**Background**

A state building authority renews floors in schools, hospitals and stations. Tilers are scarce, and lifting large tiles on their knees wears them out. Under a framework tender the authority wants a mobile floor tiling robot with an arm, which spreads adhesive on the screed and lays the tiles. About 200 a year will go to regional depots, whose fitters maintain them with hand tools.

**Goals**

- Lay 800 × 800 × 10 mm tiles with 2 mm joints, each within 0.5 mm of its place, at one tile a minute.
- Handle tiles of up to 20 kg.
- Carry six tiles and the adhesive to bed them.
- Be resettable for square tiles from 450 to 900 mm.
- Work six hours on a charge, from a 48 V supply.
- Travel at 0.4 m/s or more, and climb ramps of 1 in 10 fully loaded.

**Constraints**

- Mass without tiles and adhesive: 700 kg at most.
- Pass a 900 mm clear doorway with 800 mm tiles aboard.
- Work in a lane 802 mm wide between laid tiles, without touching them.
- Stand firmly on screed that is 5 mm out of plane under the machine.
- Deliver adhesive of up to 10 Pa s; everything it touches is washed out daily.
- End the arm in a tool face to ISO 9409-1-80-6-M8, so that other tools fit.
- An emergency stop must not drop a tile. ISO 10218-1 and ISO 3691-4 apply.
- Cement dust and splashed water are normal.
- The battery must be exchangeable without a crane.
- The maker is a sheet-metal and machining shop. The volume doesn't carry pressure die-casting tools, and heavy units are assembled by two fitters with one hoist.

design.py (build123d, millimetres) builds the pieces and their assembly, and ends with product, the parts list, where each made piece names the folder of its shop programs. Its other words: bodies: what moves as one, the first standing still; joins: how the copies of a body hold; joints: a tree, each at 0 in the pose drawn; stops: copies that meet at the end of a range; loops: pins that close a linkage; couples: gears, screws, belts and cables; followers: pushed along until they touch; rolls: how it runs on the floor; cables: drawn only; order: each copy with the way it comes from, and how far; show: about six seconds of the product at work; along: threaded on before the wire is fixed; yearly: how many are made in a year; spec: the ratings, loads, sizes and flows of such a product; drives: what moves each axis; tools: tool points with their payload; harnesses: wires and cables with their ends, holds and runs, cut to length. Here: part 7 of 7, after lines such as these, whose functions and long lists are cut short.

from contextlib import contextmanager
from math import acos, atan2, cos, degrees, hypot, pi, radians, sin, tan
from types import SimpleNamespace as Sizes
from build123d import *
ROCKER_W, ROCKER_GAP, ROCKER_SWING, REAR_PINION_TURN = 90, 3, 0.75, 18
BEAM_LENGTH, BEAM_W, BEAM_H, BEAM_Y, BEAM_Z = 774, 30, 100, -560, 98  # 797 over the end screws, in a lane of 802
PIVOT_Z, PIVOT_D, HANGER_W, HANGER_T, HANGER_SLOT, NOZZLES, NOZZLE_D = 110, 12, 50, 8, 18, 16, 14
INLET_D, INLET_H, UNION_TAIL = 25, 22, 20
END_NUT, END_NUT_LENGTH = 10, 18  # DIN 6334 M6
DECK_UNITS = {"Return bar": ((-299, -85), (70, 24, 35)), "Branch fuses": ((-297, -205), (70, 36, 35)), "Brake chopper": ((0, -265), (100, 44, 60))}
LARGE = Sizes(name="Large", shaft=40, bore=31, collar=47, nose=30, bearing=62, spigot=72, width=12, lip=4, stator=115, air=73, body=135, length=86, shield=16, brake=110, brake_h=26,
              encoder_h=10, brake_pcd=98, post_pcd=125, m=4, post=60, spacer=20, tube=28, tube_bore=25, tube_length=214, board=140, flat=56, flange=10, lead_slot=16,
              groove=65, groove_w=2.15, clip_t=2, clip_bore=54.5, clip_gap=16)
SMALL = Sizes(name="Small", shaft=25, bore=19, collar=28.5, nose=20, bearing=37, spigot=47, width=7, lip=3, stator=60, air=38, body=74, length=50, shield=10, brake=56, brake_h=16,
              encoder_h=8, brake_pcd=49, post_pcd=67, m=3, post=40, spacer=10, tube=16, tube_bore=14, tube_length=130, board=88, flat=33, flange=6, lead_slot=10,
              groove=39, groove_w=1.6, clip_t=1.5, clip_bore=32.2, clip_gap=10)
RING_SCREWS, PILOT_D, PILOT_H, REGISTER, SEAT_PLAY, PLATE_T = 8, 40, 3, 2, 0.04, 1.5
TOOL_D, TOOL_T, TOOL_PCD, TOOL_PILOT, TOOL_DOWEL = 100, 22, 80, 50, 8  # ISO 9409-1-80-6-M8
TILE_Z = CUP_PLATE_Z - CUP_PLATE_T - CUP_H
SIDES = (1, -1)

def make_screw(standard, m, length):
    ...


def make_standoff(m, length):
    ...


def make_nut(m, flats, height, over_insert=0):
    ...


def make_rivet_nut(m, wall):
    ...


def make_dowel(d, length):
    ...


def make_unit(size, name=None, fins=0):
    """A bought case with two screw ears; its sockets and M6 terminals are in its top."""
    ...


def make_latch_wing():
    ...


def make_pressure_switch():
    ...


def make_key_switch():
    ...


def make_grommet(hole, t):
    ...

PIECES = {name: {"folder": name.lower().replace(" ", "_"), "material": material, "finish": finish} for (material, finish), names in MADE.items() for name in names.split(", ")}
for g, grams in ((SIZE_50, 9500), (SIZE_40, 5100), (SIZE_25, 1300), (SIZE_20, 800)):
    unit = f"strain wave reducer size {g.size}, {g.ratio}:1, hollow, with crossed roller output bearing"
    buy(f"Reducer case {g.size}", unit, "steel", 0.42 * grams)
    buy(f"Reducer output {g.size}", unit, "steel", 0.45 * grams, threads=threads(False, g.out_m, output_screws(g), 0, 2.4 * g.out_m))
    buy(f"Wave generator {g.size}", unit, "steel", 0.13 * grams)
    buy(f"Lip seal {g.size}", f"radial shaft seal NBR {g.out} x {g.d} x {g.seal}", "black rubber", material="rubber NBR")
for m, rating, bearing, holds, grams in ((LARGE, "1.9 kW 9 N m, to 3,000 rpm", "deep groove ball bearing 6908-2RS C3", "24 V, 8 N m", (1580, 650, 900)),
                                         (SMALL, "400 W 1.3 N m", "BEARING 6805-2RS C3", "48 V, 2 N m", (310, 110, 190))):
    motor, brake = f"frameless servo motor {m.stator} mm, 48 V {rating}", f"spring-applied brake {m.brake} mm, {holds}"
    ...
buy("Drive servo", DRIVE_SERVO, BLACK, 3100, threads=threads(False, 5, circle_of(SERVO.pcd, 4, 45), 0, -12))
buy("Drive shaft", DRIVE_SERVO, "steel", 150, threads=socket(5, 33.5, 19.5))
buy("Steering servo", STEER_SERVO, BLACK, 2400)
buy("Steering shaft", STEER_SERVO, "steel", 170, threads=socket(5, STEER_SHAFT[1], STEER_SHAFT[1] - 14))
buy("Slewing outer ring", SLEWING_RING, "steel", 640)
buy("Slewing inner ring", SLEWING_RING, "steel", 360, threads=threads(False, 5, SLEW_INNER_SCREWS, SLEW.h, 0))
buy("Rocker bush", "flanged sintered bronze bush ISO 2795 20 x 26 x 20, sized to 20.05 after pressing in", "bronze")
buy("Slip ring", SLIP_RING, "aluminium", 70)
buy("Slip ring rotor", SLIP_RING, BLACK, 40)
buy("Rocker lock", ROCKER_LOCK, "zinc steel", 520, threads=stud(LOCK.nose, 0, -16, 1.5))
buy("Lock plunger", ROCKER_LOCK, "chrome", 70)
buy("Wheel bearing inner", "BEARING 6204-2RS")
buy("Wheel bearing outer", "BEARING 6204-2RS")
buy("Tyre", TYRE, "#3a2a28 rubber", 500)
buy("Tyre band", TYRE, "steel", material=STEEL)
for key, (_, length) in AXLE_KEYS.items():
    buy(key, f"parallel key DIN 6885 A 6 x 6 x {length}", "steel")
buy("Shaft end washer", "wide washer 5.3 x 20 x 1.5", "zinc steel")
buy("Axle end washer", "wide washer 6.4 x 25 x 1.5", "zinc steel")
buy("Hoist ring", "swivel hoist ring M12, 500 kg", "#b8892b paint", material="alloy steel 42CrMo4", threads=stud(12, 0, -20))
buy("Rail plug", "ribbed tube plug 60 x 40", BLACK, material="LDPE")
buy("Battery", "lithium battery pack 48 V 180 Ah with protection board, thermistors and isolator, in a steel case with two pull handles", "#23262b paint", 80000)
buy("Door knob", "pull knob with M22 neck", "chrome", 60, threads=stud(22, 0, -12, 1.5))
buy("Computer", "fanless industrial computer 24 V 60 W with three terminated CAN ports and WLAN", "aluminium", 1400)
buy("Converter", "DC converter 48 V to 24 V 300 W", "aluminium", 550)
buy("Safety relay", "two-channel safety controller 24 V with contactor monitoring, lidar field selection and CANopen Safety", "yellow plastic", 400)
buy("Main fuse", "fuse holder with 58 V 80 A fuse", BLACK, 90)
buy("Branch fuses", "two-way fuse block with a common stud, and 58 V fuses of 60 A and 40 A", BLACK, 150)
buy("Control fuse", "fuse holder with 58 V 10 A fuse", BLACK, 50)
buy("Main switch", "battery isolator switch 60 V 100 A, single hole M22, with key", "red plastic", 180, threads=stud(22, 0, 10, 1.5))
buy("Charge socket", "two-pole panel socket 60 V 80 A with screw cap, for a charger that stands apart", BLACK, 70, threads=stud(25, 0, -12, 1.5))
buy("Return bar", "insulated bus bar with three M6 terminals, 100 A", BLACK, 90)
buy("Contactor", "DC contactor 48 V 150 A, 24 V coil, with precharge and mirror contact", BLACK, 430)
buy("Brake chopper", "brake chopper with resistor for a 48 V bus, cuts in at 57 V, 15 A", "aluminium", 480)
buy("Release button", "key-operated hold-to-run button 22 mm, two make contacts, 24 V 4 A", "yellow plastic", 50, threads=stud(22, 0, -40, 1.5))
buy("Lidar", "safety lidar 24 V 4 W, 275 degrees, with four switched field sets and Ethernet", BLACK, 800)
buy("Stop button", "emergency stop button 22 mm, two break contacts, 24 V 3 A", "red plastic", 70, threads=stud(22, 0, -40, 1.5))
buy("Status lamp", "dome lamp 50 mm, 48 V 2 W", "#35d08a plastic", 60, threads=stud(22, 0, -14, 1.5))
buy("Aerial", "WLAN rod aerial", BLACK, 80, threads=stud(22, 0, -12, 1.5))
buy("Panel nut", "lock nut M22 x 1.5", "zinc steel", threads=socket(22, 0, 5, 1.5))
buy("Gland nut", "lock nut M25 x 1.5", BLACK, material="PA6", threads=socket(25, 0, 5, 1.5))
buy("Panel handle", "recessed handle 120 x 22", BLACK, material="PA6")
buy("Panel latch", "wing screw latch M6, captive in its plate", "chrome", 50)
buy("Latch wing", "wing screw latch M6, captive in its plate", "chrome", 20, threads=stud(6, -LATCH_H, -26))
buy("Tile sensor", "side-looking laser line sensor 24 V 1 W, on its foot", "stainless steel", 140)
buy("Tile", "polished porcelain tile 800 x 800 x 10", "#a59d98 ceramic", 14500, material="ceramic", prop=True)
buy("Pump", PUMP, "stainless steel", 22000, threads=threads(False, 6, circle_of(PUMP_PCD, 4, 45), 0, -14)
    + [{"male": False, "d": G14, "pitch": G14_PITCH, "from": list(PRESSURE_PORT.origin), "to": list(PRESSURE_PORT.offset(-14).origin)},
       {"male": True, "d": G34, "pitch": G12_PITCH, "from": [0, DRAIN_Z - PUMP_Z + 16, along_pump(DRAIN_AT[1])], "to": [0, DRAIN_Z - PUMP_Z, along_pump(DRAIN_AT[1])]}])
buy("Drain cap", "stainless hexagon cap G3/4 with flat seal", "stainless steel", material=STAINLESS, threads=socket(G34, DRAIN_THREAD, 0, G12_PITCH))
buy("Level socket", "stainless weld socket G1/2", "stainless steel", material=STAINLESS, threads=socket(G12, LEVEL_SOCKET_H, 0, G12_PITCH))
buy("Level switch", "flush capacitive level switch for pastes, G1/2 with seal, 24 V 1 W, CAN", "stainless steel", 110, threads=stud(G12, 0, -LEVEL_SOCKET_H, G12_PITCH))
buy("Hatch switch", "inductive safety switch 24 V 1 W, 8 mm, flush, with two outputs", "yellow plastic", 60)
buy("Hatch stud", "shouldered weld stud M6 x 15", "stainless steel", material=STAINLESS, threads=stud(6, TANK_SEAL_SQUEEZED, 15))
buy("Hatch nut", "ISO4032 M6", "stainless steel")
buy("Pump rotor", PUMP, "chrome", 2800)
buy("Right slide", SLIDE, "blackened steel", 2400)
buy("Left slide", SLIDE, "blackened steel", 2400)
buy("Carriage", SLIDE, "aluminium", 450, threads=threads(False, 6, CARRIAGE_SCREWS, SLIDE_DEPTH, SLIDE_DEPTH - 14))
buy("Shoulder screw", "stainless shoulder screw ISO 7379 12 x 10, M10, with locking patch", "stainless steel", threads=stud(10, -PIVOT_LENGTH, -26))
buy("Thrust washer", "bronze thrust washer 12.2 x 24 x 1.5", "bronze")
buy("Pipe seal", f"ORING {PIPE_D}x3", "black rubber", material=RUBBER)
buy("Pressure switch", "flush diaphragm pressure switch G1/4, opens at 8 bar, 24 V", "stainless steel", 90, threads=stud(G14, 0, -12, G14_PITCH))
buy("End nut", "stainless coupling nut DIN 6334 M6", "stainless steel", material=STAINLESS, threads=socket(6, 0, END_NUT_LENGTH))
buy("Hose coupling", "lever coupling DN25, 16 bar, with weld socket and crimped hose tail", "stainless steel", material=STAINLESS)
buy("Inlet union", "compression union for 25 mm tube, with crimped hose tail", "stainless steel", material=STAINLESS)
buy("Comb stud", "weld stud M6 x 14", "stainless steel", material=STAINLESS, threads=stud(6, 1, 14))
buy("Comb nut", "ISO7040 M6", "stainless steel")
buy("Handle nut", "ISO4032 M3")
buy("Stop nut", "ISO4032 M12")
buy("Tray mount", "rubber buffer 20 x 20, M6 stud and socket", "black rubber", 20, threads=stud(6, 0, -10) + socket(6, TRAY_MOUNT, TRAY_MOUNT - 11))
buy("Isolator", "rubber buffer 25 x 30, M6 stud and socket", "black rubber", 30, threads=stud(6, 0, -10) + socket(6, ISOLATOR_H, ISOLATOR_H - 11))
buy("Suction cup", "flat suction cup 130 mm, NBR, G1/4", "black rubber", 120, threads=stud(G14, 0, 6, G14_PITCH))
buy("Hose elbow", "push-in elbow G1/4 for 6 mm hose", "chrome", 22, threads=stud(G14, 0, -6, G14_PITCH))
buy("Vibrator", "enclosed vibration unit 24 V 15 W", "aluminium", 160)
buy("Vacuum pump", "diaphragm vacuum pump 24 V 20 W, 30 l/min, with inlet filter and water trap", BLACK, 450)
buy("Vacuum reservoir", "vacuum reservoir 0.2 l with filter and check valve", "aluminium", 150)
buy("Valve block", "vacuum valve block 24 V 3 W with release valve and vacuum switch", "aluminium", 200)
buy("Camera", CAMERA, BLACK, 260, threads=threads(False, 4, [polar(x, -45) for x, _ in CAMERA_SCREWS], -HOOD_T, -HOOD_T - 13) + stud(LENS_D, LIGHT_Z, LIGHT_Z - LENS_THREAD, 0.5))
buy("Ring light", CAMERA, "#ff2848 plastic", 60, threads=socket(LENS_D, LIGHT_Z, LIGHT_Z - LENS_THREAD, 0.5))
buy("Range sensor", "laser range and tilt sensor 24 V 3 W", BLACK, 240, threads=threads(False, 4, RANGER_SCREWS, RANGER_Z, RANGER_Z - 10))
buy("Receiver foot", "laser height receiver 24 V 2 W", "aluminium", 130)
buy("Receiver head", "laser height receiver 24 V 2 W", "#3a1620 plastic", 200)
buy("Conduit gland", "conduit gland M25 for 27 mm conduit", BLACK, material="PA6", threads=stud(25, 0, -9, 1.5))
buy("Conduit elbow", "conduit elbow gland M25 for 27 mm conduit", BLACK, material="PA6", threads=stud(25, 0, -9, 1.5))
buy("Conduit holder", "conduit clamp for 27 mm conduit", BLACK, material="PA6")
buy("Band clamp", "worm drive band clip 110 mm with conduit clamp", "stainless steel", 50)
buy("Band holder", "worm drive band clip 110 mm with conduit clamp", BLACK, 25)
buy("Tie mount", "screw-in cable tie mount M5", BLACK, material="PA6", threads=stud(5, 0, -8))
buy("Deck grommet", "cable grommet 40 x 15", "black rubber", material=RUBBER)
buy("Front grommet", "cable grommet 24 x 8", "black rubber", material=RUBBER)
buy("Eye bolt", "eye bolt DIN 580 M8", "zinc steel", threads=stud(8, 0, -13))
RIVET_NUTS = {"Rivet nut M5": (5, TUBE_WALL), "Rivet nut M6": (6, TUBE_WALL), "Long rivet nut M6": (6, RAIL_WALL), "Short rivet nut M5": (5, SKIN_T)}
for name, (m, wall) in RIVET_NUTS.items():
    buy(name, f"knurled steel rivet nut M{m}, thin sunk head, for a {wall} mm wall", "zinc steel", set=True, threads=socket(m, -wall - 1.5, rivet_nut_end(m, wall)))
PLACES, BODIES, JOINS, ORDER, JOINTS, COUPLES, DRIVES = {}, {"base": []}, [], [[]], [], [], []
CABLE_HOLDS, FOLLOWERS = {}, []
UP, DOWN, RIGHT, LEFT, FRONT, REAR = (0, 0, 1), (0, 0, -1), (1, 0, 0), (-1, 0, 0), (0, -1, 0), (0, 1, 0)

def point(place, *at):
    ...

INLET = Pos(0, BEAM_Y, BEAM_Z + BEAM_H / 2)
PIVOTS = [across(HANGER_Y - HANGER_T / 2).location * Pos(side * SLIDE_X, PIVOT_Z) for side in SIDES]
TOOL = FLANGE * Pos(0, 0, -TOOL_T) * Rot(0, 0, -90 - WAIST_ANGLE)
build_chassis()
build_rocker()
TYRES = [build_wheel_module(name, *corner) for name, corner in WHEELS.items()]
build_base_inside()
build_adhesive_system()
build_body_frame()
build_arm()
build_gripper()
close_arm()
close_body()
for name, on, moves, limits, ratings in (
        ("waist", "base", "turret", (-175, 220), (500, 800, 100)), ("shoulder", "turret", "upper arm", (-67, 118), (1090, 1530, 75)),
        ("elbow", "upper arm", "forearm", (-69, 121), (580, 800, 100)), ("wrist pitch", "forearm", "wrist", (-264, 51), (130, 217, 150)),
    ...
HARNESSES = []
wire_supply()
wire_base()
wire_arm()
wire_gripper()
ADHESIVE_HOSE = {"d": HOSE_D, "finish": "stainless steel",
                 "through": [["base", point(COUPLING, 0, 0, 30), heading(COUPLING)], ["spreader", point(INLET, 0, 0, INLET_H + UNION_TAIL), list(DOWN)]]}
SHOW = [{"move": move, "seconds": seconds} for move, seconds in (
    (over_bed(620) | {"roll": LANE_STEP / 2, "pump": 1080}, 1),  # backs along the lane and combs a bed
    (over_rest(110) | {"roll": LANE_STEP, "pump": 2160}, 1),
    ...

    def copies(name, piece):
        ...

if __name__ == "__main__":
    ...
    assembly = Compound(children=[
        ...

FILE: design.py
        *copies("Branch fuses", make_unit(DECK_UNITS["Branch fuses"][1], "Branch fuses")),  # Branch fuses
        *copies("Brake chopper", make_unit(DECK_UNITS["Brake chopper"][1])),  # Brake chopper
        *copies("Pressure switch", make_pressure_switch()),  # Pressure switch
        *copies("End nut", make_nut(6, END_NUT, END_NUT_LENGTH)),  # End nut
        *copies("Large cable bush", make_grommet(LARGE.tube, PLATE_T)),  # Large cable bush
        *copies("Small cable bush", make_grommet(SMALL.tube, PLATE_T)),  # Small cable bush
        *copies("Release button", make_key_switch()),  # Release button
        *copies("Short rivet nut M5", make_rivet_nut(*RIVET_NUTS["Short rivet nut M5"])),  # Short rivet nut M5
        *copies("Latch wing", make_latch_wing()),  # Latch wing
        *copies("Stop nut", make_nut(12, 18, 10.8)),  # Stop nut
        *copies("Cap screw M8x20", make_screw("ISO4762", 8, 20)),  # Cap screw M8x20
        *copies("Cap screw M5x20", make_screw("ISO4762", 5, 20)),  # Cap screw M5x20
        *copies("Locking button screw M5x12", make_screw("ISO7380", 5, 12)),  # Locking button screw M5x12
        *copies("Locking button screw M6x12", make_screw("ISO7380", 6, 12)),  # Locking button screw M6x12
        *copies("Cap screw M4x12", make_screw("ISO4762", 4, 12)),  # Cap screw M4x12
        *copies("Cap screw M5x16", make_screw("ISO4762", 5, 16)),  # Cap screw M5x16
        *copies("Cap screw M12x35", make_screw("ISO4762", 12, 35)),  # Cap screw M12x35
        *copies("Cap screw M8x16", make_screw("ISO4762", 8, 16)),  # Cap screw M8x16
        *copies("Standoff M5x60", make_standoff(5, 60)),  # Standoff M5x60
        *copies("Cap screw M4x8", make_screw("ISO4762", 4, 8)),  # Cap screw M4x8
        *copies("Cap screw M4x6", make_screw("ISO4762", 4, 6)),  # Cap screw M4x6
        *copies("Standoff M3x10", make_standoff(3, 10)),  # Standoff M3x10
        *copies("Cap screw M3x6", make_screw("ISO4762", 3, 6)),  # Cap screw M3x6
        *copies("Button screw M5x12", make_screw("ISO7380", 5, 12)),  # Button screw M5x12
        *copies("Button screw M6x12", make_screw("ISO7380", 6, 12)),  # Button screw M6x12
        *copies("Cap screw M6x12", make_screw("ISO4762", 6, 12)),  # Cap screw M6x12
        *copies("Cap screw M6x25", make_screw("ISO4762", 6, 25)),  # Cap screw M6x25
        *copies("Cap screw M6x20", make_screw("ISO4762", 6, 20)),  # Cap screw M6x20
        *copies("Standoff M5x76", make_standoff(5, 76)),  # Standoff M5x76
        *copies("Cap screw M4x25", make_screw("ISO4762", 4, 25)),  # Cap screw M4x25
        *copies("Cap screw M4x55", make_screw("ISO4762", 4, 55)),  # Cap screw M4x55
        *copies("Standoff M4x60", make_standoff(4, 60)),  # Standoff M4x60
        *copies("Cap screw M6x70", make_screw("ISO4762", 6, 70)),  # Cap screw M6x70
        *copies("Standoff M4x20", make_standoff(4, 20)),  # Standoff M4x20
        *copies("Cap screw M10x30", make_screw("ISO4762", 10, 30)),  # Cap screw M10x30
        *copies("Cap screw M8x80", make_screw("ISO4762", 8, 80)),  # Cap screw M8x80
        *copies("Cap screw M10x40", make_screw("ISO4762", 10, 40)),  # Cap screw M10x40
        *copies("Cap screw M10x35", make_screw("ISO4762", 10, 35)),  # Cap screw M10x35
        *copies("Standoff M5x95", make_standoff(5, 95)),  # Standoff M5x95
        *copies("Sunk screw M5x12", make_screw("ISO10642", 5, 12)),  # Sunk screw M5x12
        *copies("Cap screw M3x16", make_screw("ISO4762", 3, 16)),  # Cap screw M3x16
        *copies("Cap screw M3x40", make_screw("ISO4762", 3, 40)),  # Cap screw M3x40
        *copies("Standoff M3x40", make_standoff(3, 40)),  # Standoff M3x40
        *copies("Cap screw M4x45", make_screw("ISO4762", 4, 45)),  # Cap screw M4x45
        *copies("Standoff M3x25", make_standoff(3, 25)),  # Standoff M3x25
        *copies("Sunk screw M5x16", make_screw("ISO10642", 5, 16)),  # Sunk screw M5x16
        *copies("Cap screw M4x20", make_screw("ISO4762", 4, 20)),  # Cap screw M4x20
        *copies("Locking cap screw M4x12", make_screw("ISO4762", 4, 12)),  # Locking cap screw M4x12
        *copies("Locking cap screw M6x50", make_screw("ISO4762", 6, 50)),  # Locking cap screw M6x50
        *copies("Standoff M5x80", make_standoff(5, 80)),  # Standoff M5x80
        *copies("Button screw M6x30", make_screw("ISO7380", 6, 30)),  # Button screw M6x30
        *copies("Button screw M5x16", make_screw("ISO7380", 5, 16)),  # Button screw M5x16
        *copies("Cap screw M8x30", make_screw("ISO4762", 8, 30)),  # Cap screw M8x30
        *copies("Cap screw M3x8", make_screw("ISO4762", 3, 8)),  # Cap screw M3x8
        *copies("Cap screw M5x12", make_screw("ISO4762", 5, 12)),  # Cap screw M5x12
        *copies("Button screw M3x8", make_screw("ISO7380", 3, 8)),  # Button screw M3x8
        *copies("Button screw M6x16", make_screw("ISO7380", 6, 16)),  # Button screw M6x16
        *copies("Sunk screw M4x12", make_screw("ISO10642", 4, 12)),  # Sunk screw M4x12
        *copies("Cap screw M10x50", make_screw("ISO4762", 10, 50)),  # Cap screw M10x50
        *copies("Cap screw M8x40", make_screw("ISO4762", 8, 40)),  # Cap screw M8x40
        *copies("Cap screw M5x30", make_screw("ISO4762", 5, 30)),  # Cap screw M5x30
        *copies("Cap screw M8x18", make_screw("ISO4762", 8, 18)),  # Cap screw M8x18
        *copies("Locking cap screw M5x12", make_screw("ISO4762", 5, 12)),  # Locking cap screw M5x12
        *copies("Cap screw M12x40", make_screw("ISO4762", 12, 40)),  # Cap screw M12x40
        *copies("Dowel 20x140", make_dowel(20, 140)),  # Dowel 20x140
        *copies("Dowel 6x20", make_dowel(6, 20)),  # Dowel 6x20
        *copies("Dowel 6x32", make_dowel(6, 32)),  # Dowel 6x32
        *copies("Dowel 8x24", make_dowel(8, 24)),  # Dowel 8x24
        *copies("Dowel 4x24", make_dowel(4, 24)),  # Dowel 4x24
        *copies("Dowel 3x16", make_dowel(3, 16)),  # Dowel 3x16
        *copies("Dowel 5x16", make_dowel(5, 16)),  # Dowel 5x16
        *copies("Dowel 2.5x16", make_dowel(2.5, 16)),  # Dowel 2.5x16
        *copies("Dowel 4x16", make_dowel(4, 16)),  # Dowel 4x16
    ])

product = {
    "name": "Floor tile paving robot",
    "yearly": 200,
    "pieces": PIECES,
    "bodies": BODIES,
    "joins": JOINS,
    "joints": JOINTS,
    "stops": [{"joint": "rocker", "at": side * ROCKER_SWING, "between": ["Rocker plate-1", f"Cap screw M12x40-{k}"]} for k, side in enumerate(SIDES, 1)],
    "couples": COUPLES,
    "followers": FOLLOWERS,
    "loops": [{"between": ["left carriage", "spreader"], "at": point(PIVOTS[1]), "axis": list(REAR), "type": "slot", "along": list(RIGHT)}],
    "drives": DRIVES,
    "rolls": {"along": list(REAR), "wheels": TYRES},
    "tools": [{"on": "Suction cup-1", "at": point(TOOL, 0, 0, TILE_Z), "payload_kg": 20}],
    "harnesses": HARNESSES,
    "cables": [ADHESIVE_HOSE],
    "order": ORDER[0],
    "show": SHOW,
    "spec": {"grams": 700000, "volts": 48, "run_hours": 6, "mates": [["Tool flange-1", f"PCD {TOOL_PCD}"]],
             "flows": [{"of": "tile adhesive", "bar": 4, "in": point(INLET, 0, 0, INLET_H - 2), "out": [BEAM_LENGTH / NOZZLES / 2, BEAM_Y, BEAM_Z - BEAM_H / 2 + 1], "bore": 13}]},
}
